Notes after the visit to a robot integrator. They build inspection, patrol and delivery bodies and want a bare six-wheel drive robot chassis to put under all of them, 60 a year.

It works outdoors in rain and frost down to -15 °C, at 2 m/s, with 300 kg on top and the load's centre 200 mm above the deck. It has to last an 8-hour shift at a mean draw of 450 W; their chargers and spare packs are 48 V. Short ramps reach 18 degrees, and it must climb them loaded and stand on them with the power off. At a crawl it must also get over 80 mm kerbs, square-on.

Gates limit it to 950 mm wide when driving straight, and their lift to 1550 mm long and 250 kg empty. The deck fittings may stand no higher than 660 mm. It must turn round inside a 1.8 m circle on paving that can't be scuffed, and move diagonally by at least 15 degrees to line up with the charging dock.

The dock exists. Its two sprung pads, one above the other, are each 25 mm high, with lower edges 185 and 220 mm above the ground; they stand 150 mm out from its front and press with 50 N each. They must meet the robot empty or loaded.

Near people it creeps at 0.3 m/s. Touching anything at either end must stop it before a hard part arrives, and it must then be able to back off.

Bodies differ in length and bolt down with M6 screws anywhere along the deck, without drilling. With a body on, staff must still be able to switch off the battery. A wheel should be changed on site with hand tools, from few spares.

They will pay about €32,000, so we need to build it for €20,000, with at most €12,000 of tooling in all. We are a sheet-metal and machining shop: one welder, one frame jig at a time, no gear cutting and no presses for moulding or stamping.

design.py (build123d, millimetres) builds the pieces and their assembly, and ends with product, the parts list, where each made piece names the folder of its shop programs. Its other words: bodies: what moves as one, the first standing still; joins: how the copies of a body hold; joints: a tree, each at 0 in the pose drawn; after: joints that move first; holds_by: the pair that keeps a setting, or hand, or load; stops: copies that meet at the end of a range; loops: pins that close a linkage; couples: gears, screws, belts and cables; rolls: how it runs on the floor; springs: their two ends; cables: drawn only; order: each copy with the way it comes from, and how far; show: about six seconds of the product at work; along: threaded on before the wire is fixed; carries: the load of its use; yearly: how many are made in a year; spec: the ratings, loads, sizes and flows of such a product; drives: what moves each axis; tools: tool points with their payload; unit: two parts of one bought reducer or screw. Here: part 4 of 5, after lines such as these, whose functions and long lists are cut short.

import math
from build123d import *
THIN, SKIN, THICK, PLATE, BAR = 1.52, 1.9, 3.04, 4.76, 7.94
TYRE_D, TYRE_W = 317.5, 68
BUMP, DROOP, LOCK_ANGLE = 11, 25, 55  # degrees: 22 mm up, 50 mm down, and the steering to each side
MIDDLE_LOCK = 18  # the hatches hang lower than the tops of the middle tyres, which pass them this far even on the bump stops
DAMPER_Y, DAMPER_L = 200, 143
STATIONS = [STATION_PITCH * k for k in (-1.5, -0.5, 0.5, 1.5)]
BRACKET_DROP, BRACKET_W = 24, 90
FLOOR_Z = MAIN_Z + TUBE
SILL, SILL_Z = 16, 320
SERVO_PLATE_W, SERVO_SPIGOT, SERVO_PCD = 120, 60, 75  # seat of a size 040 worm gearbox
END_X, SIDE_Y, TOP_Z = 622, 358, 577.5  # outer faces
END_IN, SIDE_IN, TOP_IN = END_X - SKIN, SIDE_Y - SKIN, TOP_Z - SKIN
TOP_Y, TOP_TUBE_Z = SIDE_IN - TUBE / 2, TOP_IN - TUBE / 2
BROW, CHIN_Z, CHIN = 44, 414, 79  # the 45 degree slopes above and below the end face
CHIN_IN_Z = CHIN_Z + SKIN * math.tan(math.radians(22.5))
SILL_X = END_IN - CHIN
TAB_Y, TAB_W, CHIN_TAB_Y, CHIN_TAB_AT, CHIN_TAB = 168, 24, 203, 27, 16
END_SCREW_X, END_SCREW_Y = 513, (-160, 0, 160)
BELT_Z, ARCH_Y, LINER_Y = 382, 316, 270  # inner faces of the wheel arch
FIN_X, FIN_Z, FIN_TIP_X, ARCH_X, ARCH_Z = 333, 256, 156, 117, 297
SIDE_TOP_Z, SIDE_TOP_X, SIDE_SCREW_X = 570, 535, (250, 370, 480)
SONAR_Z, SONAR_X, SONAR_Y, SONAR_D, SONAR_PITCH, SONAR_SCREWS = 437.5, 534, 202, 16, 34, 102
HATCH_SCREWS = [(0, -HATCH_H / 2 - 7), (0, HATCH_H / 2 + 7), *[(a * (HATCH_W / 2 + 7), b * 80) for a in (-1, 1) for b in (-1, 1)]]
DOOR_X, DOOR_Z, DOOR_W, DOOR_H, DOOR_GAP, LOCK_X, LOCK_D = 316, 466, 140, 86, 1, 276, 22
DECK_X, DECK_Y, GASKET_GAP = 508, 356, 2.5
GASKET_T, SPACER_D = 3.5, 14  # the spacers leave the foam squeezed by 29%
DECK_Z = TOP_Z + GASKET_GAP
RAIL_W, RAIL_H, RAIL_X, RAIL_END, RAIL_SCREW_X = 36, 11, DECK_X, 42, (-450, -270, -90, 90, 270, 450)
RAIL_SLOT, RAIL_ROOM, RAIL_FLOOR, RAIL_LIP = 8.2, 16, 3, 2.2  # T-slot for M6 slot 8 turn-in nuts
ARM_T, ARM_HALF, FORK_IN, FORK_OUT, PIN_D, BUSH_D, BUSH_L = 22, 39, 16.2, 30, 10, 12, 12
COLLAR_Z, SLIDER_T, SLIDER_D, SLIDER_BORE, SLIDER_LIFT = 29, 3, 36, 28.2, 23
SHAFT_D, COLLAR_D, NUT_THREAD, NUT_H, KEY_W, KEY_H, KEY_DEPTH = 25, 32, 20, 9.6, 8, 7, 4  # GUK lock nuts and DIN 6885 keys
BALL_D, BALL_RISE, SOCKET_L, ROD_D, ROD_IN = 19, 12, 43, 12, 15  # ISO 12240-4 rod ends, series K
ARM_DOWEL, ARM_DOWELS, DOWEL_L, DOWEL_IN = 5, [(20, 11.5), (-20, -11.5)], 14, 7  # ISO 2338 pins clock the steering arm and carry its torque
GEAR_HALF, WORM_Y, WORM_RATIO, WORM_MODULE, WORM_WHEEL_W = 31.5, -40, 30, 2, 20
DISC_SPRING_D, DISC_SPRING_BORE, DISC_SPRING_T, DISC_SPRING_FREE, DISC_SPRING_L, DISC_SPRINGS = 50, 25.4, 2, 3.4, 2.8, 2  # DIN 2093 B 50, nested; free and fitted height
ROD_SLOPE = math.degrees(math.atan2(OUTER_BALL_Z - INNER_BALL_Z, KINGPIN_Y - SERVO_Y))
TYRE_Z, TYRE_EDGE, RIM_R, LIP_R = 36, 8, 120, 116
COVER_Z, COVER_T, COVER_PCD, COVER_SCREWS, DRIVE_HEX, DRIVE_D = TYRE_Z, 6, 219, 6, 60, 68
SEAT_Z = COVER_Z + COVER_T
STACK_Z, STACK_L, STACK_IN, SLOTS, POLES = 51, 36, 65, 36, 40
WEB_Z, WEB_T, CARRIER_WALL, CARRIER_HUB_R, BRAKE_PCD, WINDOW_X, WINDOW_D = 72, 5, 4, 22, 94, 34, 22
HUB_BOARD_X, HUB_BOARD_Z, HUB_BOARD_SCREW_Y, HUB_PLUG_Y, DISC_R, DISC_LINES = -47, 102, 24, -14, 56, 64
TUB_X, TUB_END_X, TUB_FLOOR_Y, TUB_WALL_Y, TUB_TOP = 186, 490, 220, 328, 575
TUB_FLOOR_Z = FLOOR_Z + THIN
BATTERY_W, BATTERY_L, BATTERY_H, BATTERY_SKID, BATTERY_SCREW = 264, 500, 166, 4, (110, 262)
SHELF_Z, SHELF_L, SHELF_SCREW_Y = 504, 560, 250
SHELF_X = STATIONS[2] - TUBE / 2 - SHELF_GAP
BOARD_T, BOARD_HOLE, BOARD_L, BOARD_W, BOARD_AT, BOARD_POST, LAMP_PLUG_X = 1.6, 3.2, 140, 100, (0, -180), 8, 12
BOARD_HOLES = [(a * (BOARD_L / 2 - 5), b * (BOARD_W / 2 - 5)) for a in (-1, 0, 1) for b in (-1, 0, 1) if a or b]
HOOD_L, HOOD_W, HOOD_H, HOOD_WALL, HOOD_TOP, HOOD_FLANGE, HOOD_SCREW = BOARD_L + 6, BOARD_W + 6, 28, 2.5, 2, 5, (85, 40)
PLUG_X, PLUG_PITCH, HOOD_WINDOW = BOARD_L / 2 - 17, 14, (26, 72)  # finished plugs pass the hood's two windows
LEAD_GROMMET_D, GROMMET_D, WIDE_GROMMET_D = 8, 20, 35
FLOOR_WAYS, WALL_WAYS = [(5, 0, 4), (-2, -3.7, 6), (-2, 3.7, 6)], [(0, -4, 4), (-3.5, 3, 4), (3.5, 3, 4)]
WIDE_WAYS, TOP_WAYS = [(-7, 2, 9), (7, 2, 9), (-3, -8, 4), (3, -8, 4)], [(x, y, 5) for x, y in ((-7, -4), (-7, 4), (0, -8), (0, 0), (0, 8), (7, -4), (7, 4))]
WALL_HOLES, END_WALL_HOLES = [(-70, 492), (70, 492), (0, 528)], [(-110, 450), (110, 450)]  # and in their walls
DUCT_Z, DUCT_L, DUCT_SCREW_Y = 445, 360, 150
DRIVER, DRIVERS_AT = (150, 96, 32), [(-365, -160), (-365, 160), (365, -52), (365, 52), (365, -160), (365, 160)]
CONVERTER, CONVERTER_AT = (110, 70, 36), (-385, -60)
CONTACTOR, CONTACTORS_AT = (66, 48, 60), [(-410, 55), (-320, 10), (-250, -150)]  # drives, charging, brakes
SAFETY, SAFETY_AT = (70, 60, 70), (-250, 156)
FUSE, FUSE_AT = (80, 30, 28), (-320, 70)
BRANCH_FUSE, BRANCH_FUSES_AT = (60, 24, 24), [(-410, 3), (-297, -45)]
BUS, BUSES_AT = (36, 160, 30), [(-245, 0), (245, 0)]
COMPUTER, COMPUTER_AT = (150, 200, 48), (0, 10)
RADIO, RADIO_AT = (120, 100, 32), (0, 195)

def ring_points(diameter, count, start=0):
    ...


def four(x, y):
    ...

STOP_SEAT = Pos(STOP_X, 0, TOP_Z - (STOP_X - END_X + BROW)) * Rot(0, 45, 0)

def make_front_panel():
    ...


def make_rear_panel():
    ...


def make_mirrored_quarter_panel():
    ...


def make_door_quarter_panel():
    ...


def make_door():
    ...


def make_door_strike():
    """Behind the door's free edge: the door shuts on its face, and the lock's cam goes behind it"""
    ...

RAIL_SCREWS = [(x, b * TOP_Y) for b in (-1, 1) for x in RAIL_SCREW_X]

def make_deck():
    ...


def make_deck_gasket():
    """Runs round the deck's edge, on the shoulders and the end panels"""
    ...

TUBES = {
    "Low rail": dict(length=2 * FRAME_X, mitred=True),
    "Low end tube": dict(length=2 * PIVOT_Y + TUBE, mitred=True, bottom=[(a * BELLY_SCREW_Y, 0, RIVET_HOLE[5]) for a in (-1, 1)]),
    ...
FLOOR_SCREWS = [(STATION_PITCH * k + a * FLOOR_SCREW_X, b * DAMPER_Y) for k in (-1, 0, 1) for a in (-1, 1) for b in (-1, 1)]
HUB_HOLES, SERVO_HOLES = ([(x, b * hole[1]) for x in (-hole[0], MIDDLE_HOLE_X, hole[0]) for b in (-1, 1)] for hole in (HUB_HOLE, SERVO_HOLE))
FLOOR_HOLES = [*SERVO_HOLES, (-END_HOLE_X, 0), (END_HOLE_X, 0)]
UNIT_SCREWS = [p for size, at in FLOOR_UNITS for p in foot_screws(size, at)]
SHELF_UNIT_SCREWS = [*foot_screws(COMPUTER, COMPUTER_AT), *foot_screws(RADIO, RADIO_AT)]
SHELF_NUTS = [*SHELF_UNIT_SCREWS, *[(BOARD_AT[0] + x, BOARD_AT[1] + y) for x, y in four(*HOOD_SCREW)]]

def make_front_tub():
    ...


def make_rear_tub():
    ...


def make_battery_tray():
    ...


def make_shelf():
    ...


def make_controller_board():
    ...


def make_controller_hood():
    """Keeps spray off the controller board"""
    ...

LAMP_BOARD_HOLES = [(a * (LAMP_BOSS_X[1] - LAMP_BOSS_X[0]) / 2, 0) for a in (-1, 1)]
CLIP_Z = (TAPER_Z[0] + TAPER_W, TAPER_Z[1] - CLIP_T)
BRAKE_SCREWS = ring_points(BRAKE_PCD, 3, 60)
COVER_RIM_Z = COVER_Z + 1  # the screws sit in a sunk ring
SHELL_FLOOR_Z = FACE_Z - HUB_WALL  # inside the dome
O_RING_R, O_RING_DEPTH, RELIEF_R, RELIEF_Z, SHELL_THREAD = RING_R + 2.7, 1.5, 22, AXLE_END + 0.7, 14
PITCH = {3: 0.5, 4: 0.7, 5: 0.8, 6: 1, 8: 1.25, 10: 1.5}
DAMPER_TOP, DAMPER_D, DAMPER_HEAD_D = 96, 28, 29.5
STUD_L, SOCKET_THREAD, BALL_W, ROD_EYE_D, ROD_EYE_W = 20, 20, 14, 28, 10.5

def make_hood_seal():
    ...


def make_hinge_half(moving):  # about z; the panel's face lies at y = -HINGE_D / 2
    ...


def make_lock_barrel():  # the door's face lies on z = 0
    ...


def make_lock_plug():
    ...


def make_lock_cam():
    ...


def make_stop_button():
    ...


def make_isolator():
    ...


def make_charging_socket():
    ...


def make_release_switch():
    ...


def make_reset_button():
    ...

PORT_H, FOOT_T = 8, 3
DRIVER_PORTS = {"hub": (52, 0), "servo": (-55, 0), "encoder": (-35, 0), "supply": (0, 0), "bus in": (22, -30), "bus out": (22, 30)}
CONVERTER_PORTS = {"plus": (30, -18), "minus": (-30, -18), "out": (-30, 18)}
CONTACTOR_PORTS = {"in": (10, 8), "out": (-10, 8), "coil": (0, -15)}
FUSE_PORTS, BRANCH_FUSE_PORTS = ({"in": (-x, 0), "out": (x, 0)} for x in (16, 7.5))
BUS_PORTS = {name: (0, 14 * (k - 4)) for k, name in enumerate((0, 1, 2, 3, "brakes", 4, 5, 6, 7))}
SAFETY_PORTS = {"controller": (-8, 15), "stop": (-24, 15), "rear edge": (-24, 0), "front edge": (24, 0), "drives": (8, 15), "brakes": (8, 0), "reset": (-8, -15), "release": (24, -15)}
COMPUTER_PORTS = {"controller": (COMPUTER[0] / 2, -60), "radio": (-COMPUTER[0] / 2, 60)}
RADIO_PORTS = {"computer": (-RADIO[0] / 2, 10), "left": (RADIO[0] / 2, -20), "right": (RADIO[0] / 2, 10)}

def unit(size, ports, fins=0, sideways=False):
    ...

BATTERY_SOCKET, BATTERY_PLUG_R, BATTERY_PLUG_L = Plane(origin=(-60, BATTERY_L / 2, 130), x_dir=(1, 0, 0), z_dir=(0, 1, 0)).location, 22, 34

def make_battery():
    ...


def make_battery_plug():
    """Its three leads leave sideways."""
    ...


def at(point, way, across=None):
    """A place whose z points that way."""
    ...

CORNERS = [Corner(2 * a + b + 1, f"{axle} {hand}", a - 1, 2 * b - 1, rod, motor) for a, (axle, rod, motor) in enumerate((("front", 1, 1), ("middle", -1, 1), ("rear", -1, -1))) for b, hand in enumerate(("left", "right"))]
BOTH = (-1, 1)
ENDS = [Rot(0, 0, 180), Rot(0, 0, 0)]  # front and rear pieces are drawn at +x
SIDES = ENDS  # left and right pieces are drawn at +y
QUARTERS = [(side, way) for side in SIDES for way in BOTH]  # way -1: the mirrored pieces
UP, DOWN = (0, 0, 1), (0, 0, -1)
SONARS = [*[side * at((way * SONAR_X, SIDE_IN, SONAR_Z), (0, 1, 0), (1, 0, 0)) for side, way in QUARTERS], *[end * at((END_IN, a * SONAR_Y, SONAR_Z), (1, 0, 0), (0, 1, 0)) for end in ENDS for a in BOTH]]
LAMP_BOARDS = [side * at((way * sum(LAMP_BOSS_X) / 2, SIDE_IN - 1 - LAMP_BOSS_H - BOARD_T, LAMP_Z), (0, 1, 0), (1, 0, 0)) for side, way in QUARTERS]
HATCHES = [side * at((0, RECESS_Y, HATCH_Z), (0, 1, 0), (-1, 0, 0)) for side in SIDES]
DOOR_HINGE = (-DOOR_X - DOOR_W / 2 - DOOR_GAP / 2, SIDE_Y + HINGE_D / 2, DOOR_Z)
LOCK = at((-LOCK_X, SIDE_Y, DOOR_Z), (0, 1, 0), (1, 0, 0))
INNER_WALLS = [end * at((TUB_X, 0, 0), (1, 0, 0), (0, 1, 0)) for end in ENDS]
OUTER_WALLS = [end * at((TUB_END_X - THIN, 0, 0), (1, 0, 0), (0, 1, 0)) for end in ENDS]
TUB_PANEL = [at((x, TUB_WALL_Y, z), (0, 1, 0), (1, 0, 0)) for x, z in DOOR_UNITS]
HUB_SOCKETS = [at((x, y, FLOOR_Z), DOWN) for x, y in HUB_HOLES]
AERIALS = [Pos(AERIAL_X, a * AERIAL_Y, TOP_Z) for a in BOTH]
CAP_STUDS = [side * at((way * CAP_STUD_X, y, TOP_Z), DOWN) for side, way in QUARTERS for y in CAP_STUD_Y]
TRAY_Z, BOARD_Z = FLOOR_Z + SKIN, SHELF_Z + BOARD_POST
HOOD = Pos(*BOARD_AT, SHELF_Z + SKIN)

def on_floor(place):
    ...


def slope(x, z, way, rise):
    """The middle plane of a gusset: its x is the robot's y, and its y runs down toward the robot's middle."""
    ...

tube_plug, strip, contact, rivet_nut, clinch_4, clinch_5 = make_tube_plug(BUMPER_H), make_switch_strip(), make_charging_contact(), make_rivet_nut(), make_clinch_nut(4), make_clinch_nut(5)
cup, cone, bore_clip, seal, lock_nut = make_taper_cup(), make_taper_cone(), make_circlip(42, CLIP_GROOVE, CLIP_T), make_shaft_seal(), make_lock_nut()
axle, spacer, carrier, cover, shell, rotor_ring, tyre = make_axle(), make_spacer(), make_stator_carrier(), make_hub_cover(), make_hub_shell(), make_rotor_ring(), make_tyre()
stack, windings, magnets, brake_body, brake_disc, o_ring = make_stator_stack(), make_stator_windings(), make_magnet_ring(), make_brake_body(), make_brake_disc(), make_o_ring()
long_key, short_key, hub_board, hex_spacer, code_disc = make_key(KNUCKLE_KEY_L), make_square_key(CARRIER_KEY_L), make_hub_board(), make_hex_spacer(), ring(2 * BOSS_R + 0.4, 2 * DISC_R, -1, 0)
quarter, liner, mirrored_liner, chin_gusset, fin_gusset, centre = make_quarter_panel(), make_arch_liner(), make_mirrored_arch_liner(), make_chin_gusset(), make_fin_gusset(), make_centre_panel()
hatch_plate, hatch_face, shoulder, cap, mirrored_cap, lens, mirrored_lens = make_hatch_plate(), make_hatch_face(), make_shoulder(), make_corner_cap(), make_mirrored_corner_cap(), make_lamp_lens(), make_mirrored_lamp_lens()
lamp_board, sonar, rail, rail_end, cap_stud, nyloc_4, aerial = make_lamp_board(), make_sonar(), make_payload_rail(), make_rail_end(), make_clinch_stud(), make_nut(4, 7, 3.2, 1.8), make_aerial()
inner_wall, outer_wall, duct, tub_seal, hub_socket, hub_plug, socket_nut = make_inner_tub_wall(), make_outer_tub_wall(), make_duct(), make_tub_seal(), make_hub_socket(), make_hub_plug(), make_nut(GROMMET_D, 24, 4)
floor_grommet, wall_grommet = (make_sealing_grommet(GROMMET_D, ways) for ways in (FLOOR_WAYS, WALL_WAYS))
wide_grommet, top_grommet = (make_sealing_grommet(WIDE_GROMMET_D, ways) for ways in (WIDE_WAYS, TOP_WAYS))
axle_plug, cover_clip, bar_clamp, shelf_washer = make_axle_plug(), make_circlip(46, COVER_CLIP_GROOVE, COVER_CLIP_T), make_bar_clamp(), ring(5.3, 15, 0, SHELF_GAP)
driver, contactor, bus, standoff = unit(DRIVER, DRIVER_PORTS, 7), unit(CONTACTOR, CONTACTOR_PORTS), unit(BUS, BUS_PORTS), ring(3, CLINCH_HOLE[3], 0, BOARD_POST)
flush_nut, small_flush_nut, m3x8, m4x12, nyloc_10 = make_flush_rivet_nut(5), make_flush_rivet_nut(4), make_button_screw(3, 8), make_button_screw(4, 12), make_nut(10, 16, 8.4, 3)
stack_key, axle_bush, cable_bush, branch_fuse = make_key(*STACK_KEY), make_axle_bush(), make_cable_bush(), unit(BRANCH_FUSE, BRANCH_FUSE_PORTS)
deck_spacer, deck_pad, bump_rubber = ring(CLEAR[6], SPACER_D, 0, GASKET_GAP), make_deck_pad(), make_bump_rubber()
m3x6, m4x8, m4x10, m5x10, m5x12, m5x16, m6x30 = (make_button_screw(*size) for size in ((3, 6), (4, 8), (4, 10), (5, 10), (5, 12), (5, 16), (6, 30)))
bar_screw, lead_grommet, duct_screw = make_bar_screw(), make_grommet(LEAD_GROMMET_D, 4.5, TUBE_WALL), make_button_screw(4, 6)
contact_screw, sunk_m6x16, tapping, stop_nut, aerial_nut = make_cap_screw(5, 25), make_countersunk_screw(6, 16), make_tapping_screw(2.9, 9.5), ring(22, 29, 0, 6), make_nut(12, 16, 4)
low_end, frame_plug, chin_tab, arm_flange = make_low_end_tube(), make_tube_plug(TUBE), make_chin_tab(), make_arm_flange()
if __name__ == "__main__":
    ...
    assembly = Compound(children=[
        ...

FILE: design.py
        *[c.hub * cover for c in CORNERS],  # Hub cover
        *[c.hub * Pos(0, 0, COVER_Z) * seal for c in CORNERS],  # Axle seal
        *[c.hub * at((x, y, COVER_RIM_Z), DOWN) * m5x16 for c in CORNERS for x, y in ring_points(COVER_PCD, COVER_SCREWS)],  # Cover screw
        *[c.hub * Pos(0, 0, SEAT_Z + O_RING_DEPTH / 2) * o_ring for c in CORNERS],  # Cover O-ring
        *[c.hub * shell for c in CORNERS],  # Hub shell
        *[c.hub * rotor_ring for c in CORNERS],  # Rotor ring
        *[c.hub * magnets for c in CORNERS],  # Magnet ring
        *[c.hub * Pos(0, 0, SHELL_FLOOR_Z) * code_disc for c in CORNERS],  # Code disc
        *[c.hub * tyre for c in CORNERS],  # Tyre

        Pos(0, 0, 0) * make_front_tub(),  # Front tub-1
        Pos(0, 0, 0) * make_rear_tub(),  # Rear tub-1
        *[place * inner_wall for place in INNER_WALLS],  # Inner tub wall
        *[place * outer_wall for place in OUTER_WALLS],  # Outer tub wall
        *[end * tub_seal for end in ENDS],  # Tub seal
        *[place * hub_socket for place in HUB_SOCKETS],  # Hub socket
        *[Pos(x, y, TUB_FLOOR_Z) * socket_nut for x, y in HUB_HOLES],  # Hub socket nut
        *[place * hub_plug for place in HUB_SOCKETS],  # Hub plug
        *[on_floor(place) * floor_grommet for place in FLOOR_HOLES],  # Floor grommet
        *[place * Pos(y, z, THIN) * wall_grommet for place in OUTER_WALLS for y, z in END_WALL_HOLES],  # Wall grommet
        *[place * Pos(y, z, THIN) * wide_grommet for place in INNER_WALLS for y, z in WALL_HOLES[:2]],  # Wide grommet
        *[place * Pos(*WALL_HOLES[2], THIN) * top_grommet for place in INNER_WALLS],  # Top grommet
        *[place * Pos(0, DUCT_Z, THIN) * duct for place in INNER_WALLS],  # Wiring duct
        *[place * at((a * DUCT_SCREW_Y, DUCT_Z, 0), DOWN) * clinch_4 for place in INNER_WALLS for a in BOTH],  # Duct nut
        *[place * Pos(a * DUCT_SCREW_Y, DUCT_Z, THIN + 2) * duct_screw for place in INNER_WALLS for a in BOTH],  # Duct screw
        *[on_floor(place) * driver for place in DRIVERS_AT],  # Driver
        on_floor(CONVERTER_AT) * unit(CONVERTER, CONVERTER_PORTS, 5),  # Converter-1
        *[on_floor(place) * contactor for place in CONTACTORS_AT],  # Contactor
        on_floor(FUSE_AT) * unit(FUSE, FUSE_PORTS),  # Fuse-1
        on_floor(SAFETY_AT) * unit(SAFETY, SAFETY_PORTS),  # Safety controller-1
        *[on_floor(place) * bus for place in BUSES_AT],  # Bus terminal
        on_floor(BRANCH_FUSES_AT[0]) * branch_fuse,  # Converter fuse-1
        on_floor(BRANCH_FUSES_AT[1]) * branch_fuse,  # Charging fuse-1
        *[at((x, y, FLOOR_Z), DOWN) * clinch_4 for x, y in UNIT_SCREWS],  # Unit nut
        *[Pos(x, y, TUB_FLOOR_Z + FOOT_T) * m4x8 for x, y in UNIT_SCREWS],  # Unit screw
        *[Pos(x, y, TRAY_Z if abs(x) < TUB_X else TUB_FLOOR_Z) * m5x16 for x, y in FLOOR_SCREWS],  # Floor screw
        TUB_PANEL[0] * make_isolator(),  # Isolator-1
        TUB_PANEL[1] * make_charging_socket(),  # Charging socket-1
        TUB_PANEL[2] * make_release_switch(),  # Brake release switch-1
        TUB_PANEL[3] * make_reset_button(),  # Reset button-1
        *[place * at((0, 0, -THIN), DOWN) * stop_nut for place in TUB_PANEL],  # Panel nut
        Pos(0, 0, FLOOR_Z) * make_battery_tray(),  # Battery tray-1
        *[at((x, y, FLOOR_Z), DOWN) * clinch_5 for x, y in four(*BATTERY_SCREW)],  # Battery nut
        Pos(0, 0, TRAY_Z) * make_battery(),  # Battery-1
        Pos(0, 0, TRAY_Z) * BATTERY_SOCKET * make_battery_plug(),  # Battery plug-1
        *[Pos(x, y, TRAY_Z + BATTERY_SKID) * m5x10 for x, y in four(*BATTERY_SCREW)],  # Battery screw
        Pos(0, 0, 0) * make_shelf(),  # Shelf-1
        *[at((a * SHELF_X, y, TOP_TUBE_Z), (a, 0, 0)) * shelf_washer for a in BOTH for y in (-SHELF_SCREW_Y, SHELF_SCREW_Y)],  # Shelf washer
        *[at((a * (SHELF_X - SKIN), y, TOP_TUBE_Z), (-a, 0, 0)) * m5x16 for a in BOTH for y in (-SHELF_SCREW_Y, SHELF_SCREW_Y)],  # Shelf screw
        Pos(*COMPUTER_AT, SHELF_Z + SKIN) * unit(COMPUTER, COMPUTER_PORTS, 19, sideways=True),  # Driving computer-1
        Pos(*RADIO_AT, SHELF_Z + SKIN) * unit(RADIO, RADIO_PORTS, sideways=True),  # Radio-1
        *[at((x, y, SHELF_Z), DOWN) * clinch_4 for x, y in SHELF_NUTS],  # Shelf unit nut
        *[Pos(x, y, SHELF_Z + SKIN + FOOT_T) * m4x8 for x, y in SHELF_UNIT_SCREWS],  # Shelf unit screw
        *[Pos(*BOARD_AT) * Pos(x, y, SHELF_Z) * standoff for x, y in BOARD_HOLES],  # Standoff
        Pos(*BOARD_AT, BOARD_Z) * make_controller_board(),  # Controller board-1
        *[Pos(*BOARD_AT) * Pos(x, y, BOARD_Z + BOARD_T) * m3x6 for x, y in BOARD_HOLES],  # Controller screw
        HOOD * make_controller_hood(),  # Controller hood-1
        HOOD * Pos(0, 0, 1) * make_hood_seal(),  # Hood seal-1
        *[HOOD * Pos(a * PLUG_X, 0, HOOD_H + HOOD_TOP) * cable_bush for a in BOTH],  # Cable bush
        *[HOOD * Pos(x, y, HOOD_FLANGE) * m4x10 for x, y in four(*HOOD_SCREW)],  # Hood screw

        *[side * centre for side in SIDES],  # Centre panel
        *[side * quarter for side in SIDES],  # Quarter panel
        SIDES[0] * make_mirrored_quarter_panel(),  # Mirrored quarter panel-1
        SIDES[1] * make_door_quarter_panel(),  # Door quarter panel-1
        *[side * liner for side in SIDES],  # Arch liner
        *[side * mirrored_liner for side in SIDES],  # Mirrored arch liner
        *[side * slope(END_IN, CHIN_IN_Z, way, SKIN / 2) * chin_gusset for side, way in QUARTERS],  # Chin gusset
        *[side * slope(FIN_X, BELT_Z, way, SKIN / 2) * fin_gusset for side, way in QUARTERS],  # Fin gusset
        *[side * at((a * x, SIDE_Y, TOP_TUBE_Z), (0, 1, 0)) * m4x12 for side in SIDES for a in BOTH for x in SIDE_SCREW_X],  # Side screw
        *[side * at((way * (SILL_X - SILL / 2), LINER_Y + SKIN, SILL_Z + SILL / 2), (0, 1, 0)) * m4x10 for side, way in QUARTERS],  # Liner screw
        *[place * hatch_plate for place in HATCHES],  # Hatch plate
        *[place * Pos(0, 0, SKIN) * hatch_face for place in HATCHES],  # Hatch face
        *[place * at((x, y, -SKIN), DOWN) * clinch_4 for place in HATCHES for x, y in HATCH_SCREWS],  # Hatch nut
        *[place * Pos(x, y, SKIN) * m4x8 for place in HATCHES for x, y in HATCH_SCREWS],  # Hatch screw
        at((-DOOR_X, SIDE_IN, DOOR_Z), (0, 1, 0), (-1, 0, 0)) * make_door(),  # Door-1
        at((DOOR_W / 2 - DOOR_X + 6, SIDE_IN, DOOR_Z), (0, -1, 0), (1, 0, 0)) * make_door_strike(),  # Door strike-1
        Pos(DOOR_HINGE) * make_hinge_half(False),  # Hinge pin half-1
        Pos(DOOR_HINGE) * make_hinge_half(True),  # Hinge eye half-1
        LOCK * make_lock_barrel(),  # Lock barrel-1
        LOCK * make_lock_plug(),  # Lock plug-1
        LOCK * make_lock_cam(),  # Lock cam-1
        LOCK * at((0, 0, -SKIN), DOWN) * stop_nut,  # Lock nut-1
        LOCK * at((0, 0, -16.1), DOWN) * m4x8,  # Cam screw-1
        *[side * lens for side in SIDES],  # Lamp lens
        *[side * mirrored_lens for side in SIDES],  # Mirrored lamp lens
        *[place * lamp_board for place in LAMP_BOARDS],  # Lamp board
        *[place * at((x, y, 0), DOWN) * tapping for place in LAMP_BOARDS for x, y in LAMP_BOARD_HOLES],  # Lamp board screw
        *[place * sonar for place in SONARS],  # Sonar
        *[place * Pos(a * SONAR_SCREWS / 2, 0, SKIN) * m3x8 for place in SONARS for a in BOTH],  # Sonar screw
        ENDS[0] * make_front_panel(),  # Front panel-1
        ENDS[1] * make_rear_panel(),  # Rear panel-1
        *[end * at((END_X, a * CHIN_TAB_Y, CHIN_Z), (0, 1, 0), (-1, 0, -1)) * Pos(CHIN_TAB_AT, 0, 0) * chin_tab for end in ENDS for a in BOTH],  # Chin tab
        *[end * Pos(END_SCREW_X, y, TOP_Z) * m4x12 for end in ENDS for y in END_SCREW_Y],  # End panel screw
        *[end * at((END_X - CHIN, a * TAB_Y, SILL_Z + SILL / 2), (1, 0, 0)) * m4x10 for end in ENDS for a in BOTH],  # Tab screw
        STOP_SEAT * make_stop_button(),  # Stop button-1
        STOP_SEAT * at((0, 0, -SKIN), DOWN) * stop_nut,  # Stop button nut-1
        *[place * aerial for place in AERIALS],  # Aerial
        *[place * at((0, 0, -SKIN), DOWN) * aerial_nut for place in AERIALS],  # Aerial nut
        *[side * shoulder for side in SIDES],  # Shoulder
        *[side * cap for side in SIDES],  # Corner cap
        *[side * mirrored_cap for side in SIDES],  # Mirrored corner cap
        *[place * cap_stud for place in CAP_STUDS],  # Cap stud
        *[place * Pos(0, 0, SKIN + 4) * nyloc_4 for place in CAP_STUDS],  # Cap nut
        Pos(0, 0, TOP_Z - (GASKET_T - GASKET_GAP) / 2) * make_deck_gasket(),  # Deck gasket-1
        *[Pos(x, y, TOP_Z) * deck_spacer for x, y in RAIL_SCREWS],  # Deck spacer
        *[Pos(x, 0, TOP_IN) * deck_pad for x in STATIONS[1:3]],  # Deck pad
        Pos(0, 0, DECK_Z) * make_deck(),  # Deck-1
        *[Pos(0, b * TOP_Y, DECK_Z + PLATE) * rail for b in BOTH],  # Payload rail
        *[Pos(0, b * TOP_Y, DECK_Z + PLATE) * end * Pos(RAIL_X, 0, 0) * rail_end for b in BOTH for end in ENDS],  # Rail end
        *[Pos(x, y, DECK_Z + PLATE + RAIL_FLOOR) * m6x30 for x, y in RAIL_SCREWS],  # Rail screw
    ])


# ---------------------------------------------------------------- the product

GREY, BLACK, HUB_BLACK, SILVER = "#cfd0d4 paint", "#1e1e20 paint", "#3a3a3c paint", "anodised aluminium"
BLACK_NICKEL = "#2b2d31 nickel"
STEEL, SHEET, BILLET = "mild steel S235", "aluminium 5052-H32", "aluminium 6061-T6"


def made(material, finish, *names, **more):
    return {name: {"folder": name.lower().replace(" ", "_"), "material": material, "finish": finish, **more} for name in names}


def standard(size, *names, finish="blackened steel"):
    return {name: {"bought": size, "finish": finish} for name in names}


def bought(name, material, finish, grams, threads=(), **more):
    return {"bought": name, "material": material, "finish": finish, "grams": grams, **({"threads": list(threads)} if threads else {}), **more}


def thread(male, d, pitch, start, end):
    return {"male": male, "d": d, "pitch": pitch, "from": list(start), "to": list(end)}


def tapped(d, points, z, depth):
    return [thread(False, d, PITCH[d], (x, y, z), (x, y, z + depth)) for x, y in points]


def axial(male, d, pitch, start, end):
    return [thread(male, d, pitch, (0, 0, start), (0, 0, end))]


def electric(name, size, finish, grams):
    return bought(f"{name}, IP67, {size[0]} x {size[1]} x {size[2]}", "aluminium", finish, grams)


SERVO = "steering servo 48 V 200 W 5 A, 1000 rpm, 60 flange, with worm gearbox 040, 30 to 1, module 2, bore 18, rated 45 N m"
DAMPER, BALL_JOINT = "coil-over damper 143 between eyes, stroke 34, with a polyurethane bump rubber of 90 Shore A in a steel cup, without spring", "rod end M10, female, ISO 12240-4 K, lined, with riveted stud M10, 14 kN"
STATOR = "wound hub motor stator 185 x 36, 36 slots, 48 V 500 W, 30 A peak, with Hall sensors and thermistor"
BRAKE = "spring-applied four-disc parking brake 80 N m, 48 V, 100 W for 0.2 s to lift and 6 W to hold, 120 x 27"
TAPER, HINGE, CAM_LOCK = "taper roller bearing 32005, 25 x 47 x 15", "weld-on hinge 7 x 70, aluminium", "quarter-turn cam lock 22 x 14, key-retaining"
PANEL_THREAD = axial(True, 22, 1.5, -0.5, -12)
# Black steel screws are zinc-nickel plated. Those without a lock nut go in with thread locker, and those through the deck or a bay's floor or wall with sealant
pieces = {
    **made(STEEL, BLACK, "Damper ear", "Servo plate", "Sill", "Nose plate", "Tail plate", "Arm flange", "Bumper plug"),
    **made(SHEET, BLACK, "Belly plate", "Front tub", "Rear tub", "Inner tub wall", "Outer tub wall", "Battery tray", "Shelf"),
    **made(SHEET, GREY, "Centre panel", "Quarter panel", "Mirrored quarter panel", "Door quarter panel", "Arch liner", "Mirrored arch liner", "Chin gusset", "Fin gusset",
           "Chin tab", "Hatch plate", "Hatch face", "Door", "Door strike", "Front panel", "Rear panel", "Shoulder", "Deck"),
    **made("PA12", GREY, "Corner cap", "Mirrored corner cap"),
    **made("PA12", "#e4e4e6 paint", "Rail end"),
    **made("rubber EPDM", "#d6d6d9 rubber", "Bumper bar", "Bar cap"),
    **made("PA12", BLACK, "Controller hood"),
    **made("PETG", "#ffffff plastic", "Lamp lens", "Mirrored lamp lens"),
    **made("aluminium 6063-T6", SILVER, "Payload rail"),
    **made("foam", "black rubber", "Deck gasket"),  # closed-cell EPDM
    **made("acetal (POM)", "#2a2a2c plastic", "Charging block", "Spring slider"),
    **made("brass C360", "nickel", "Charging contact"),
    **made(BILLET, "#262628 anodised aluminium", "Lower wishbone", "Upper wishbone", "Upright"),
    **made(BILLET, BLACK, "Hub cover"),
    **made(BILLET, "aluminium", "Stator carrier", "Bar clamp"),
    **made("aluminium A356", HUB_BLACK, "Hub shell"),
    **made("alloy steel 42CrMo4", "blackened steel", "Knuckle", "Axle"),
    **made("structural steel S355", BLACK, *TUBES, "Steering arm", "Left middle steering arm", "Right middle steering arm", "Pivot bracket"),
    **made("structural steel S355", BLACK_NICKEL, "Crank", "Pressure plate"),
    **made("steel C45", BLACK_NICKEL, "Clutch shaft"),
    **made("steel C45", BLACK, "Tie rod"),
    **made(STEEL, "steel", "Rotor ring", "Spacer"),
    **made("spring steel", "#a3241c paint", "Spring", "Helper spring"),
    **made("FR4", "green", "Hub board", "Lamp board", "Controller board"),
    **standard("ISO7380 M3x6", "Hub board screw", "Controller screw"),
    **standard("ISO7380 M3x8", "Sonar screw"),
    **standard("ISO7380 M4x6", "Duct screw"),
    **standard("ISO7380 M4x8", "Unit screw", "Shelf unit screw", "Hatch screw", "Cam screw"),
    **standard("ISO7380 M4x12", "Side screw", "End panel screw"),
    **standard("ISO7380 M4x10", "Liner screw", "Tab screw", "Hood screw"),
    **standard("ISO7380 M5x10", "Battery screw"),
    **standard("ISO7380 M5x12", "Block screw"),
    **standard("ISO7380 M5x16", "Cover screw", "Belly screw", "Floor screw", "Shelf screw"),
    **standard("ISO7380 M6x30", "Rail screw", finish="stainless steel"),
    **standard("ISO4762 M5x25", "Contact screw", finish="stainless steel"),
    **standard("ISO4762 M6x12", "Brake screw"),
    **standard("ISO4762 M6x16 with thread lock", "Servo screw"),
    **standard("ISO4762 M8x40", "Bumper bolt", "Upper damper bolt"),
    **standard("ISO4762 M8x90", "Lower damper bolt"),
    **standard("ISO10642 M6x16", "Steering arm screw"),
    **standard(f"ISO2338 {ARM_DOWEL}x{DOWEL_L}", "Steering arm dowel", finish="stainless steel"),
    **standard("MAGNET 6x3", "Encoder magnet", finish="nickel"),  # magnetised across
    **standard("TAPPING 2.9x9.5", "Lamp board screw"),
    **standard("ISO7040 M8", "Bumper nut", "Inner pivot nut", "Outer pivot nut", "Lower damper nut", "Upper damper nut"),
    **standard("ISO10511 M4", "Cap nut"),
    **standard("ISO7040 M10", "Stud nut"),
    **standard("ISO4035 M10", "Jam nut"),
    **standard("CLINCH M4", "Duct nut", "Hatch nut", "Unit nut", "Shelf unit nut", finish="stainless steel"),
    **standard("CLINCH M5", "Block nut", "Battery nut", finish="stainless steel"),
    **standard("STUD M4x12", "Cap stud", finish=GREY),
    **standard(f"STANDOFF M3x{BOARD_POST}", "Standoff", finish="stainless steel"),
    **standard("BEARING 6205", "Wheel bearing inner ring", "Wheel bearing outer ring", finish="steel"),
    **standard("ORING 200x2", "Cover O-ring", finish="black rubber"),
    "Rivet nut": bought("blind rivet nut M6, reduced head, sheet 0.5-3, steel", "zinc steel", "zinc steel", 3.4, axial(False, 6, 1, -7.4, -13.9)),
    **dict.fromkeys(("Belly nut", "Floor nut", "Shelf nut"), bought("blind rivet nut M5, small countersunk head, sheet 0.5-3, steel", "zinc steel", "zinc steel", 1.5, axial(False, 5, 0.8, -6, -11.5))),
    **dict.fromkeys(("Side nut", "End panel nut"), bought("blind rivet nut M4, small countersunk head, sheet 0.5-3, steel", "zinc steel", "zinc steel", 1, axial(False, 4, 0.7, -6, -10.5))),
    **{name: bought(f"shoulder screw 10 x {length}, M8, ISO 7379, 12.9", "alloy steel 12.9", "blackened steel", grams, axial(True, 8, 1.25, -length, -length - 13))
       for name, length, grams in (("Inner pivot", BRACKET_W, 70), ("Outer pivot", 2 * FORK_OUT, 51))},
    **dict.fromkeys(("Wishbone bush", "Upright bush"), bought("flanged composite bush 10 x 12 x 12, flange 18", "mild steel strip with sintered bronze and PTFE lining", "tin-plated steel", 4)),
    **dict.fromkeys(("Kingpin nut", "Axle nut", "Clutch nut"), bought("slotted bearing lock nut GUK M20x1, 32 x 9.6, with nylon locking ring", "steel", "blackened steel", 26, axial(False, NUT_THREAD, 1, 0, NUT_H))),
    **dict.fromkeys(("Kingpin seal", "Axle seal"), bought("rotary shaft seal 32 x 47 x 6, type A, nbr", "rubber NBR", "black rubber", 9)),
    **dict.fromkeys(("Panel nut", "Lock nut", "Stop button nut"), bought("panel ring nut M22x1.5", "PA6", "grey plastic", 3, axial(False, 22, 1.5, 0, 6))),
    **{name: bought(f"slit sealing grommet for a {hole} mm hole, with {len(ways)} cable ways and their pegs, 1.5 mm panel, IP67", "rubber EPDM", "black rubber", grams, flexible=True)
       for name, hole, ways, grams in (("Floor grommet", GROMMET_D, FLOOR_WAYS, 2.3), ("Wall grommet", GROMMET_D, WALL_WAYS, 2.5), ("Wide grommet", WIDE_GROMMET_D, WIDE_WAYS, 6.5), ("Top grommet", WIDE_GROMMET_D, TOP_WAYS, 6.6))},
    "Hub socket": bought("panel socket for a hub motor, 3 x 30 A and 10 signal poles, M20, IP67", "zinc", "nickel", 30, [*axial(True, GROMMET_D, 1.5, -0.5, -12), *axial(True, 18, 1, 4, 14)]),
    "Hub socket nut": bought("panel nut M20x1.5", "brass", "nickel", 6, axial(False, GROMMET_D, 1.5, 0, 4)),
    "Hub plug": bought("keyed cable plug for a hub motor, 3 x 30 A and 10 signal poles, with screw collar, IP67", "PA6", "black plastic", 25, axial(False, 18, 1, 5, 14)),
    "Battery plug": bought("keyed angled battery plug 58 V 150 A, two poles and CAN, with screw collar, IP67", "PA6", "orange plastic", 90, axial(False, 36, 1.5, 2, 12)),
    "Contact sleeve": bought("distance sleeve 5.3 x 8 x 14, brass", "brass", "nickel", 3.3),
    "Contact washer": bought("conical spring washer DIN 6796 M5, 5.3 x 11 x 1.2", "stainless spring steel 301", "stainless steel", 0.7),
    "Shelf washer": bought("distance washer 5.3 x 15 x 2", "stainless steel 304", "stainless steel", 2.4),
    "Lead grommet": bought("rubber grommet for an 8 mm hole, 8 x 4.5, 2 mm panel", "rubber", "black rubber", 0.5, flexible=True),
    "Bar screw": bought("shoulder screw 6 x 4, M5 x 6", "alloy steel 12.9", "blackened steel", 4, axial(True, 5, 0.8, -4, -10)),
    "Bore circlip": bought("bore circlip DIN 472 47 x 1.75", "spring steel", "blackened steel", 7, flexible=True),
    "Cover circlip": bought("bore circlip DIN 472 52 x 2", "spring steel", "blackened steel", 9, flexible=True),

    "Axle circlip": bought("shaft circlip DIN 471 25 x 1.2, groove 23.9 x 1.3", "spring steel", "blackened steel", 1.8, flexible=True),
    "Knuckle key": bought("parallel key DIN 6885 A 8 x 7 x 25", "steel C45", "steel", 10),
    "Carrier key": bought("parallel key DIN 6885 B 8 x 7 x 18", "steel C45", "steel", 8),
    "Stack key": bought("parallel key DIN 6885 A 4 x 4 x 20", "steel C45", "steel", 2.4),
    "Axle bush": bought("cable sealing bush for a 13 mm bore and a 9 mm cable, nbr", "rubber NBR", "black rubber", 1.2, flexible=True),
    "Axle plug": bought("sealing plug for an 11 mm bore, nbr", "rubber NBR", "black rubber", 1, flexible=True),
    "Cable bush": bought("slit cable entry seal for a 26 x 72 window and five cables of 4 to 5 mm, 2 mm panel", "rubber EPDM", "black rubber", 12, flexible=True),
    "Tub seal": bought("EPDM sponge edge seal for 1.5 mm sheet, 10 x 12.7, joined to a frame of 304 x 656", "foam", "black rubber", 70),
    "Hood seal": bought("EPDM sponge seal 4 x 3, joined to a loop of 525", "foam", "black rubber", 2),
    "Deck pad": bought("rubber strip 20 x 5 x 540, self-adhesive", "rubber EPDM", "black rubber", 65),
    "Deck spacer": bought("distance washer 6.6 x 14 x 2.5", "stainless steel 304", "stainless steel", 2.4),
    "Hub board post": bought("hexagon standoff M3 x 25, male and female", "brass", "nickel", 5, [*axial(True, 3, 0.5, 0, -WEB_T), *axial(False, 3, 0.5, 25, 17)]),
    "Tube plug": bought("tube plug 40 x 25", "LDPE", "#2c2c2e plastic", 5),
    "Frame plug": bought("tube plug 25 x 25", "LDPE", "#2c2c2e plastic", 3),
    "Kingpin bearing cup": bought(TAPER, "bearing steel 100Cr6", "ground steel", 38),
    "Kingpin bearing cone": bought(TAPER, "bearing steel 100Cr6", "ground steel", 75),
    "Damper body": bought(DAMPER, "steel", "#6e1612 paint", 190, axial(True, DAMPER_D, 1.5, 21, 60)),
    "Damper rod": bought(DAMPER, "steel", "#7a4a34 paint", 150),
    "Bump rubber": bought(DAMPER, "TPU", "black rubber", 6.5),
    "Spring collar": bought("damper preload collar M28x1.5", "aluminium", "black paint", 16, axial(False, DAMPER_D, 1.5, -6, 0)),
    "Ball stud": bought(BALL_JOINT, "steel", "zinc steel", 32, axial(True, 10, 1.5, -BALL_RISE, -BALL_RISE - STUD_L)),
    "Ball socket": bought(BALL_JOINT, "steel", "blackened steel", 52, [thread(False, 10, 1.5, (0, SOCKET_L, 0), (0, SOCKET_L - SOCKET_THREAD, 0))]),
    "Servo gearbox": bought(SERVO, "aluminium", "#2b2d31 paint", 1100, [t for up in BOTH for t in tapped(6, ring_points(SERVO_PCD, 4, 45), up * GEAR_HALF, -up * 12)]),
    "Servo motor": bought(SERVO, "aluminium", "black paint", 1200),
    "Servo rotor": bought(SERVO, "steel", "steel", 545),
    "Servo output": bought(SERVO, "steel and bronze", "steel", 400),
    "Clutch key": bought("parallel key DIN 6885 A 6 x 6 x 50", "steel C45", "steel", 14),
    "Clutch circlip": bought("shaft circlip DIN 471 18 x 1.2, groove 17 x 1.3", "spring steel", "blackened steel", 1.2, flexible=True),
    "Clutch lining": bought("friction washer 48 x 28.3 x 3, moulded brake lining, dry, friction 0.35", "bakelite", "dark grey plastic", 7),
    "Crank bush": bought("wrapped composite bush 25 x 28 x 12", "mild steel strip with sintered bronze and PTFE lining", "tin-plated steel", 11),
    "Disc spring": bought(f"disc spring DIN 2093 B, 50 x 25.4 x 2, 4760 N, {DISC_SPRING_FREE} mm free", "spring steel 51CrV4", "blackened steel", 23),
    "Servo encoder": bought("absolute magnetic angle encoder 5 V, 14 bit, as an end cap for a 47 bore, IP67", "aluminium", "black paint", 55),
    "Tyre": bought("solid rubber tyre 12.5 inch, 317.5 x 68 bonded on a 240 rim, smooth", "rubber NR", "#2b2b2c rubber", 2600),
    "Stator stack": bought(STATOR, "electrical steel", "steel", 2200),
    "Stator windings": bought(STATOR, "copper", "copper", 980),
    "Magnet ring": bought("hub motor magnet ring 192 x 186 x 36, 40 poles, neodymium", "neodymium", "nickel", 450),
    "Brake body": bought(BRAKE, "steel", "zinc steel", 1000, tapped(6, BRAKE_SCREWS, WEB_Z, -11)),
    "Brake disc": bought(BRAKE, "aluminium with friction linings", "dark grey paint", 90),
    "Code disc": bought(f"reflective code disc 112 x 66.4, {DISC_LINES} lines, self-adhesive", "aluminium", "chrome", 17),
    "Sonar": bought("ultrasonic range sensor 24 V 0.5 W, two heads, RS-485, IP67", "ABS", "#18181a plastic", 40, tapped(3, [(-SONAR_SCREWS / 2, 0), (SONAR_SCREWS / 2, 0)], 0, -6)),
    "Switch strip": bought("safety edge ribbon switch 24 V, 10 x 4 x 774, with 8k2 end resistor", "rubber EPDM", "black rubber", 40),
    "Hinge pin half": bought(HINGE, "aluminium 6063-T6", GREY, 6),
    "Hinge eye half": bought(HINGE, "aluminium 6063-T6", GREY, 5),
    "Lock barrel": bought(CAM_LOCK, "zinc", "#f2f2f2 paint", 45, axial(True, LOCK_D, 1.5, -0.5, -14)),
    "Lock plug": bought(CAM_LOCK, "zinc", "chrome", 18, axial(False, 4, 0.7, -16.1, -7.1)),
    "Lock cam": bought("cam for a quarter-turn lock, 38 long, cranked 9", "steel", "zinc steel", 13),
    "Stop button": bought("emergency stop button 22 mm, 30 mm head, twist release, 2 NC, 24 V 6 A", "PA6", "#8e1a14 plastic", 50, PANEL_THREAD),
    "Isolator": bought("battery isolator switch 48 V 150 A, for a 22 mm hole, IP67", "PA6", "red plastic", 110, PANEL_THREAD),
    "Charging socket": bought("charging socket 58 V 25 A, 2 poles, for a 22 mm hole, IP67", "zinc", "nickel", 40, PANEL_THREAD),
    "Brake release switch": bought("key switch 22 mm, 1 NO 48 V 16 A and 1 NC, key held when on, IP67", "PA6", "yellow plastic", 60, PANEL_THREAD),
    "Reset button": bought("push button 22 mm, 1 NO, 24 V 1 A, IP67", "PA6", "blue plastic", 30, PANEL_THREAD),
    "Aerial": bought("puck aerial for 4G, 5G, Wi-Fi and GNSS, M12 stud", "ABS", "#d8d8da plastic", 30, axial(True, 12, 1, -0.5, -12)),
    "Aerial nut": bought("panel nut M12x1", "brass", "nickel", 3, axial(False, 12, 1, 0, 4)),
    "Wiring duct": bought("slotted wiring duct 40 x 25 x 360", "PVC", "#3a3a3c plastic", 70),
    "Driver": electric("two-axis servo driver 48 V, 30 A and 15 A peak, CAN, with brake output, thermistor input, safe torque off and an enable for each direction", DRIVER, "#2c2c30 paint", 430),
    "Converter": electric("DC-DC converter 48 V to 24 V 15 A, 360 W", CONVERTER, "aluminium", 480),
    "Contactor": electric("DC contactor 48 V 150 A with precharge and mirror contact, coil 24 V", CONTACTOR, "black plastic", 330),
    "Safety controller": electric("safety controller 24 V 3 W, for a two-channel stop, two 8k2 edges, reset and contactor feedback, with delayed outputs", SAFETY, "yellow plastic", 280),
    "Fuse": electric("fuse 58 V 125 A in its holder", FUSE, "black plastic", 90),
    "Converter fuse": electric("fuse 58 V 20 A in its holder", BRANCH_FUSE, "black plastic", 35),
    "Charging fuse": electric("fuse 58 V 30 A in its holder", BRANCH_FUSE, "black plastic", 35),
    "Bus terminal": electric("two-pole distribution terminal block 48 V 150 A, fused branches", BUS, "#8a8a8e plastic", 240),
    "Driving computer": electric("autonomous driving computer 24 V 60 W, with inertial unit, CAN, RS-485 and RJ45", COMPUTER, "#4a4a4e paint", 1400),
    "Radio": electric("4G, 5G and Wi-Fi router with remote control and GNSS receivers, 24 V 10 W", RADIO, "#4a4a4e paint", 380),
    "Battery": bought("low-temperature lithium battery 48 V 75 Ah, 150 A, with protection board, thermistor and CAN, IP67", "steel case", "#26262a paint", 26000,
                      [thread(True, 36, 1.5, *((BATTERY_SOCKET * Pos(0, 0, z)).position for z in (1, 12)))]),
}


def numbered(name, count, first=1):
    return [f"{name}-{first + k}" for k in range(count)]


def in_bay(name, places, end):
    return [f"{name}-{k + 1}" for k, place in enumerate(places) if end * place[0] > TUB_X]


def xyz(place, *point):
    return [round(v, 3) for v in (place * Pos(*point or (0, 0, 0))).position]


STEERING_ARMS = [*numbered("Steering arm", 2), "Left middle steering arm-1", "Right middle steering arm-1", *numbered("Steering arm", 2, 3)]


def corner_bodies(c):
    def each(*names):
        return [copy for name in names for copy in (c.copies(*name) if isinstance(name, tuple) else c.copies(name))]

    def arm(k):
        return [*c.copies("Wishbone bush", 4)[2 * k:2 * k + 2], c.copy("Outer pivot", k, 2), c.copy("Outer pivot nut", k, 2)]

    def ball(k):
        return [c.copy("Ball stud", k, 2), c.copy("Stud nut", k, 2)]

    bodies = {
        "lower wishbone": [*each("Lower wishbone", "Lower damper bolt", "Lower damper nut"), *arm(0)],
        "upper wishbone": [*each("Upper wishbone"), *arm(1)],
        "upright": each("Upright", ("Upright bush", 4), ("Bore circlip", 2), ("Kingpin bearing cup", 2), "Kingpin seal", "Servo encoder"),
        "knuckle": [*each("Knuckle", ("Kingpin bearing cone", 2), "Kingpin nut", "Encoder magnet", ("Steering arm dowel", 2), ("Steering arm screw", 2),
                          "Axle", "Knuckle key", ("Carrier key", 2), "Stack key", "Axle bush", "Axle plug", "Axle nut",
                          ("Wheel bearing inner ring", 2), "Axle circlip", "Spacer", "Stator carrier", "Stator stack", "Stator windings", "Brake body", ("Brake screw", 3),
                          ("Hub board post", 2), "Hub board", ("Hub board screw", 2)), STEERING_ARMS[c.number - 1], *ball(1)],
        "wheel": each("Hub shell", "Tyre", "Hub cover", ("Wheel bearing outer ring", 2), "Cover circlip", "Brake disc", "Axle seal", ("Cover screw", COVER_SCREWS), "Cover O-ring", "Rotor ring", "Magnet ring", "Code disc"),
        # the clutch grips in all steering and slips only in an overload, so the crank is listed with its shaft
        "crank": [*each("Servo output", "Clutch shaft", "Clutch key", "Clutch circlip", ("Clutch lining", 2), "Crank", "Crank bush", "Pressure plate", ("Disc spring", DISC_SPRINGS), "Clutch nut"), *ball(0)],
        "worm": each("Servo rotor"),
        "tie rod": each("Tie rod", ("Ball socket", 2), ("Jam nut", 2)),
        "damper": each("Damper body", "Spring collar"),
        "damper rod": each("Damper rod", "Bump rubber"),
        "slider": each("Spring slider"),
    }
    return {f"{c.name} {name}": copies for name, copies in bodies.items()}


def corner_joints(c):
    def joint(name, kind, on, moves, place, axis, **more):
        return {"name": f"{c.name} {name}", "type": kind, "on": on if on == "frame" else f"{c.name} {on}", "moves": f"{c.name} {moves}", "at": xyz(place), "axis": axis, **more}

    pivot, lock = c.way(1, 0, 0), LOCK_ANGLE if c.axle else MIDDLE_LOCK
    return [
        joint("suspension", "hinge", "frame", "lower wishbone", c.pivots[0], pivot, range=[-DROOP, BUMP]),
        joint("upper pivot", "hinge", "frame", "upper wishbone", c.pivots[1], pivot),
        joint("outer pivot", "hinge", "lower wishbone", "upright", c.lugs[0], pivot),
        joint("damper eye", "hinge", "lower wishbone", "damper", c.damper, pivot),
        joint("damper stroke", "slide", "damper", "damper rod", c.damper * Pos(0, 0, DAMPER_TOP), [0, 0, -1]),
        joint("helper stroke", "slide", "damper", "slider", c.damper * Pos(0, 0, COLLAR_Z), [0, 0, 1], range=[0, SLIDER_LIFT], after={f"{c.name} suspension": -DROOP}),
        joint("steering", "hinge", "frame", "crank", c.servo, [0, 0, 1], range=[-lock, lock]),
        joint("worm", "hinge", "frame", "worm", c.gearbox * Pos(0, WORM_Y, 0), pivot),
        joint("inner ball", "ball", "crank", "tie rod", c.balls[0], c.way(0, math.cos(math.radians(ROD_SLOPE)), math.sin(math.radians(ROD_SLOPE)))),
        joint("kingpin", "hinge", "upright", "knuckle", c.kingpin * Pos(0, 0, CLIP_Z[0]), [0, 0, 1]),
        joint("wheel", "hinge", "knuckle", "wheel", c.hub * Pos(0, 0, TYRE_Z + TYRE_W / 2), [0, 1, 0]),
    ]


def corner_loops(c):
    return [{"between": [f"{c.name} upper wishbone", f"{c.name} upright"], "at": xyz(c.lugs[1]), "axis": [1, 0, 0]},
            {"between": [f"{c.name} damper rod", "frame"], "at": xyz(c.damper, 0, 0, DAMPER_L), "axis": [1, 0, 0]},
            {"between": [f"{c.name} tie rod", f"{c.name} knuckle"], "type": "ball", "at": xyz(c.balls[1]), "axis": [0, 0, 1]}]


def joined(how, first, *others):
    return [[other, first, how] for other in others]


def corner_joins(c):
    n, rail = c.number, f"Low rail-{1 + (c.side > 0)}"
    bushes = c.copies("Wishbone bush", 4)
    return [
        *joined("weld", rail, c.copy("Pivot bracket", 0, 2)),
        *joined("weld", f"Mid rail-{n}", c.copy("Pivot bracket", 1, 2), f"Servo plate-{c.axle + 2}", f"Post-{n}", f"Post-{n + 2}"),
        *joined("weld", f"Main rail-{n}", *c.copies("Damper ear", 2), *numbered("Main cross tube", 2, c.axle + 2)),
        *joined("press", c.copy("Lower wishbone"), *bushes[:2]),
        *joined("press", c.copy("Upper wishbone"), *bushes[2:]),
        *joined("press", c.copy("Upright"), *c.copies("Upright bush", 4), *c.copies("Kingpin bearing cup", 2), c.copy("Kingpin seal"), c.copy("Servo encoder")),
        *joined("press", c.copy("Knuckle"), *c.copies("Steering arm dowel", 2)),
        *joined("press", c.copy("Crank"), c.copy("Crank bush")),
        *joined("glue", c.copy("Knuckle"), c.copy("Encoder magnet")),
        *joined("press", c.copy("Stator carrier"), c.copy("Stator stack")),
        *joined("press", c.copy("Axle"), c.copy("Spacer"), c.copy("Stator carrier"), c.copy("Axle bush"), c.copy("Axle plug")),
        # the outer rings go into warmed seats with retaining compound, which holds them when the hub is hot
        *joined("press", c.copy("Hub cover"), c.copy("Wheel bearing outer ring", 0, 2), c.copy("Axle seal")),
        *joined("press", c.copy("Hub shell"), c.copy("Wheel bearing outer ring", 1, 2)),
        *joined("glue", c.copy("Hub shell"), c.copy("Tyre"), c.copy("Rotor ring"), c.copy("Code disc")),
        *joined("glue", c.copy("Rotor ring"), c.copy("Magnet ring")),
    ]


LOW_TUBES = ["Low end tube-1", "Low cross tube-1", "Low cross tube-2", "Low end tube-2"]
TOP_TUBES = ["End top tube-1", "Inner top tube-1", "Inner top tube-2", "End top tube-2"]
# The panels of the four corners, in the order of QUARTERS
QUARTER_PANELS = ["Mirrored quarter panel-1", "Quarter panel-1", "Door quarter panel-1", "Quarter panel-2"]
LINERS, LENSES, CAPS = ([f"{name}-{k}" for k in (1, 2) for name in (f"Mirrored {kind}", kind.capitalize())] for kind in ("arch liner", "lamp lens", "corner cap"))
TUBS, END_PLATES, END_PANELS = ["Front tub-1", "Rear tub-1"], ["Nose plate-1", "Tail plate-1"], ["Front panel-1", "Rear panel-1"]


def station_joins(s):
    posts, upper_posts = numbered("Post", 2, 2 * s + 1), numbered("Upper post", 2, 2 * s + 1)
    return [*joined("weld", LOW_TUBES[s], *numbered("Low rail", 2)), *joined("crimp", LOW_TUBES[s], *numbered("Belly nut", 2, 2 * s + 1)),
            *joined("press", f"Main cross tube-{s + 1}", *numbered("Frame plug", 2, 2 * s + 1)), *[[post, f"Low rail-{b + 1}", "weld"] for b, post in enumerate(posts)],
            *joined("weld", f"Main cross tube-{s + 1}", *posts, *upper_posts), *joined("weld", TOP_TUBES[s], *upper_posts, *numbered("Top rail", 2))]


def end_joins(e):
    arms = numbered("Bumper arm", 2, 2 * e + 1)
    return [*joined("weld", f"Main cross tube-{3 * e + 1}", *arms), *joined("weld", f"Sill-{e + 1}", *arms), *joined("weld", END_PLATES[e], *arms, *numbered("Post", 2, 6 * e + 1)),
            *[[f"Arm flange-{2 * e + k + 1}", other, "weld"] for k, arm in enumerate(arms) for other in (arm, END_PLATES[e])],
            *joined("weld", f"Bumper tube-{e + 1}", *numbered("Bumper plug", 2, 2 * e + 1)), *joined("press", f"Bumper tube-{e + 1}", *numbered("Tube plug", 2, 2 * e + 1)),
            *joined("glue", TUBS[e], f"Tub seal-{e + 1}"), *joined("glue", f"Bumper bar-{e + 1}", f"Switch strip-{e + 1}", *numbered("Bar cap", 2, 2 * e + 1)),
            *joined("press", TUBS[e], *in_bay("Floor grommet", FLOOR_HOLES, 2 * e - 1)), *joined("press", f"Outer tub wall-{e + 1}", *numbered("Wall grommet", 2, 2 * e + 1)),
            *joined("press", f"Inner tub wall-{e + 1}", f"Top grommet-{e + 1}", *numbered("Wide grommet", 2, 2 * e + 1)),
            *joined("crimp", f"End top tube-{e + 1}", *numbered("End panel nut", 3, 3 * e + 1)), *joined("glue", f"Inner top tube-{e + 1}", f"Deck pad-{e + 1}"),
            *joined("press", TUBS[e], *in_bay("Unit nut", UNIT_SCREWS, 2 * e - 1)), *joined("weld", END_PANELS[e], *numbered("Chin tab", 2, 2 * e + 1)),
            *joined("weld", TUBS[e], f"Inner tub wall-{e + 1}", f"Outer tub wall-{e + 1}"), *joined("press", f"Inner tub wall-{e + 1}", *numbered("Duct nut", 2, 2 * e + 1))]


def side_joins(b):
    joins = [*joined("press", f"Centre panel-{b + 1}", *numbered("Hatch nut", 6, 6 * b + 1)), *joined("glue", f"Hatch plate-{b + 1}", f"Hatch face-{b + 1}"),
             *joined("press", f"Shoulder-{b + 1}", *numbered("Cap stud", 4, 4 * b + 1)), *joined("crimp", f"Top rail-{b + 1}", *numbered("Rivet nut", len(RAIL_SCREW_X), len(RAIL_SCREW_X) * b + 1)),
             *joined("crimp", f"Top rail-{b + 1}", *numbered("Side nut", 6, 6 * b + 1)), *joined("glue", f"Payload rail-{b + 1}", *numbered("Rail end", 2, 2 * b + 1))]
    for q in (2 * b, 2 * b + 1):
        gussets = [f"Chin gusset-{q + 1}", f"Fin gusset-{q + 1}"]
        joins += [*joined("weld", QUARTER_PANELS[q], f"Centre panel-{b + 1}", LINERS[q], gussets[0]), *joined("weld", LINERS[q], *gussets),
                  *joined("weld", f"Centre panel-{b + 1}", gussets[1]), *joined("glue", QUARTER_PANELS[q], LENSES[q])]
    return joins


joins = [
    *[j for s in range(4) for j in station_joins(s)], *[j for k in (0, 1) for j in end_joins(k) + side_joins(k)], *[j for c in CORNERS for j in corner_joins(c)],
    *joined("press", "Nose plate-1", *numbered("Block nut", 4)), *joined("press", "Battery tray-1", *numbered("Battery nut", 4)),
    *joined("press", "Shelf-1", *numbered("Standoff", len(BOARD_HOLES)), *numbered("Shelf unit nut", len(SHELF_NUTS))),
    *[[f"Main rail-{2 * (k // 4) + k % 2 + 1}", f"Floor nut-{k + 1}", "crimp"] for k in range(len(FLOOR_SCREWS))],
    *[j for e in (0, 1) for j in joined("crimp", f"Inner top tube-{e + 1}", *numbered("Shelf nut", 2, 2 * e + 1))],
    *joined("weld", "Door quarter panel-1", "Door strike-1", "Hinge pin half-1"), *joined("weld", "Door-1", "Hinge eye half-1"),
]

# ---------------------------------------------------------------- cables

def cable(d, points, bodies=(), finish="black rubber", bend=3.5):
    """Straight runs through the points, with bends of so many diameters' radius where there is room. The first points ride on the bodies named, the rest on the frame."""
    points = [Vector(p) for p in points]
    runs = [b - a for a, b in zip(points, points[1:])]
    ways = [run.normalized() for run in runs]
    halves = [0, *(math.tan(math.radians(a.get_angle(b)) / 2) for a, b in zip(ways, ways[1:])), 0]
    room = [run.length / max(a + b, 0.01) for run, a, b in zip(runs, halves, halves[1:])]
    stations = [(0, points[0], ways[0])]
    for k in range(1, len(runs)):
        reach = min(bend * d, room[k - 1], room[k]) * halves[k]
        stations += [(k, points[k] - ways[k - 1] * reach, ways[k - 1]), (k, points[k] + ways[k] * reach, ways[k])]
    stations.append((len(runs), points[-1], ways[-1]))
    stations = [s for s, after in zip(stations, [*stations[1:], None]) if not after or (after[1] - s[1]).length > 0.5]
    return {"d": d, "finish": finish, "through": [[bodies[k] if k < len(bodies) else "frame", [round(v, 2) for v in p], [round(v, 4) for v in way]] for k, p, way in stations]}


def port(place, size, ports, name):
    return xyz(on_floor(place), *ports[name], size[2] + PORT_H)


def arch(start, end, z, *between):
    """Up from one terminal, across at that height, and down to the other."""
    return [start, *[(p[0], p[1], z) for p in (start, *between, end)], end]


def driver_port(c, name):
    return port(DRIVERS_AT[c.number - 1], DRIVER, DRIVER_PORTS, name)


def bus_port(end, k):
    return port(BUSES_AT[end > 0], BUS, BUS_PORTS, k)


def contactor_port(k, name):
    return port(CONTACTORS_AT[k], CONTACTOR, CONTACTOR_PORTS, name)


def safety_port(name):
    return port(SAFETY_AT, SAFETY, SAFETY_PORTS, name)


def shelf_port(place, size, ports, name):
    x, y = ports[name]
    return xyz(Pos(*place), x + math.copysign(PORT_H, x), y, SHELF_Z + SKIN + size[2] / 2)


def down_to(point, z):
    return [(*point[:2], z), point]


SPLICE_X, SPLICE_Z = STACK_IN - 3, STACK_Z + STACK_L + 4.5
LOOP_X, LOOP_Y, LOOP_Z = 85, 195, 97  # the hub cable hangs in a free loop of 340, which steering twists more than it bends
# Inside the axle the three phases and the bundle of thin cores run without their jacket: diameter, and place beside the middle line
CORES = [(2.7, -1.4, -1.7), (2.7, 1.4, -1.7), (2.7, -2, 1), (3.6, 1.3, 1.6)]
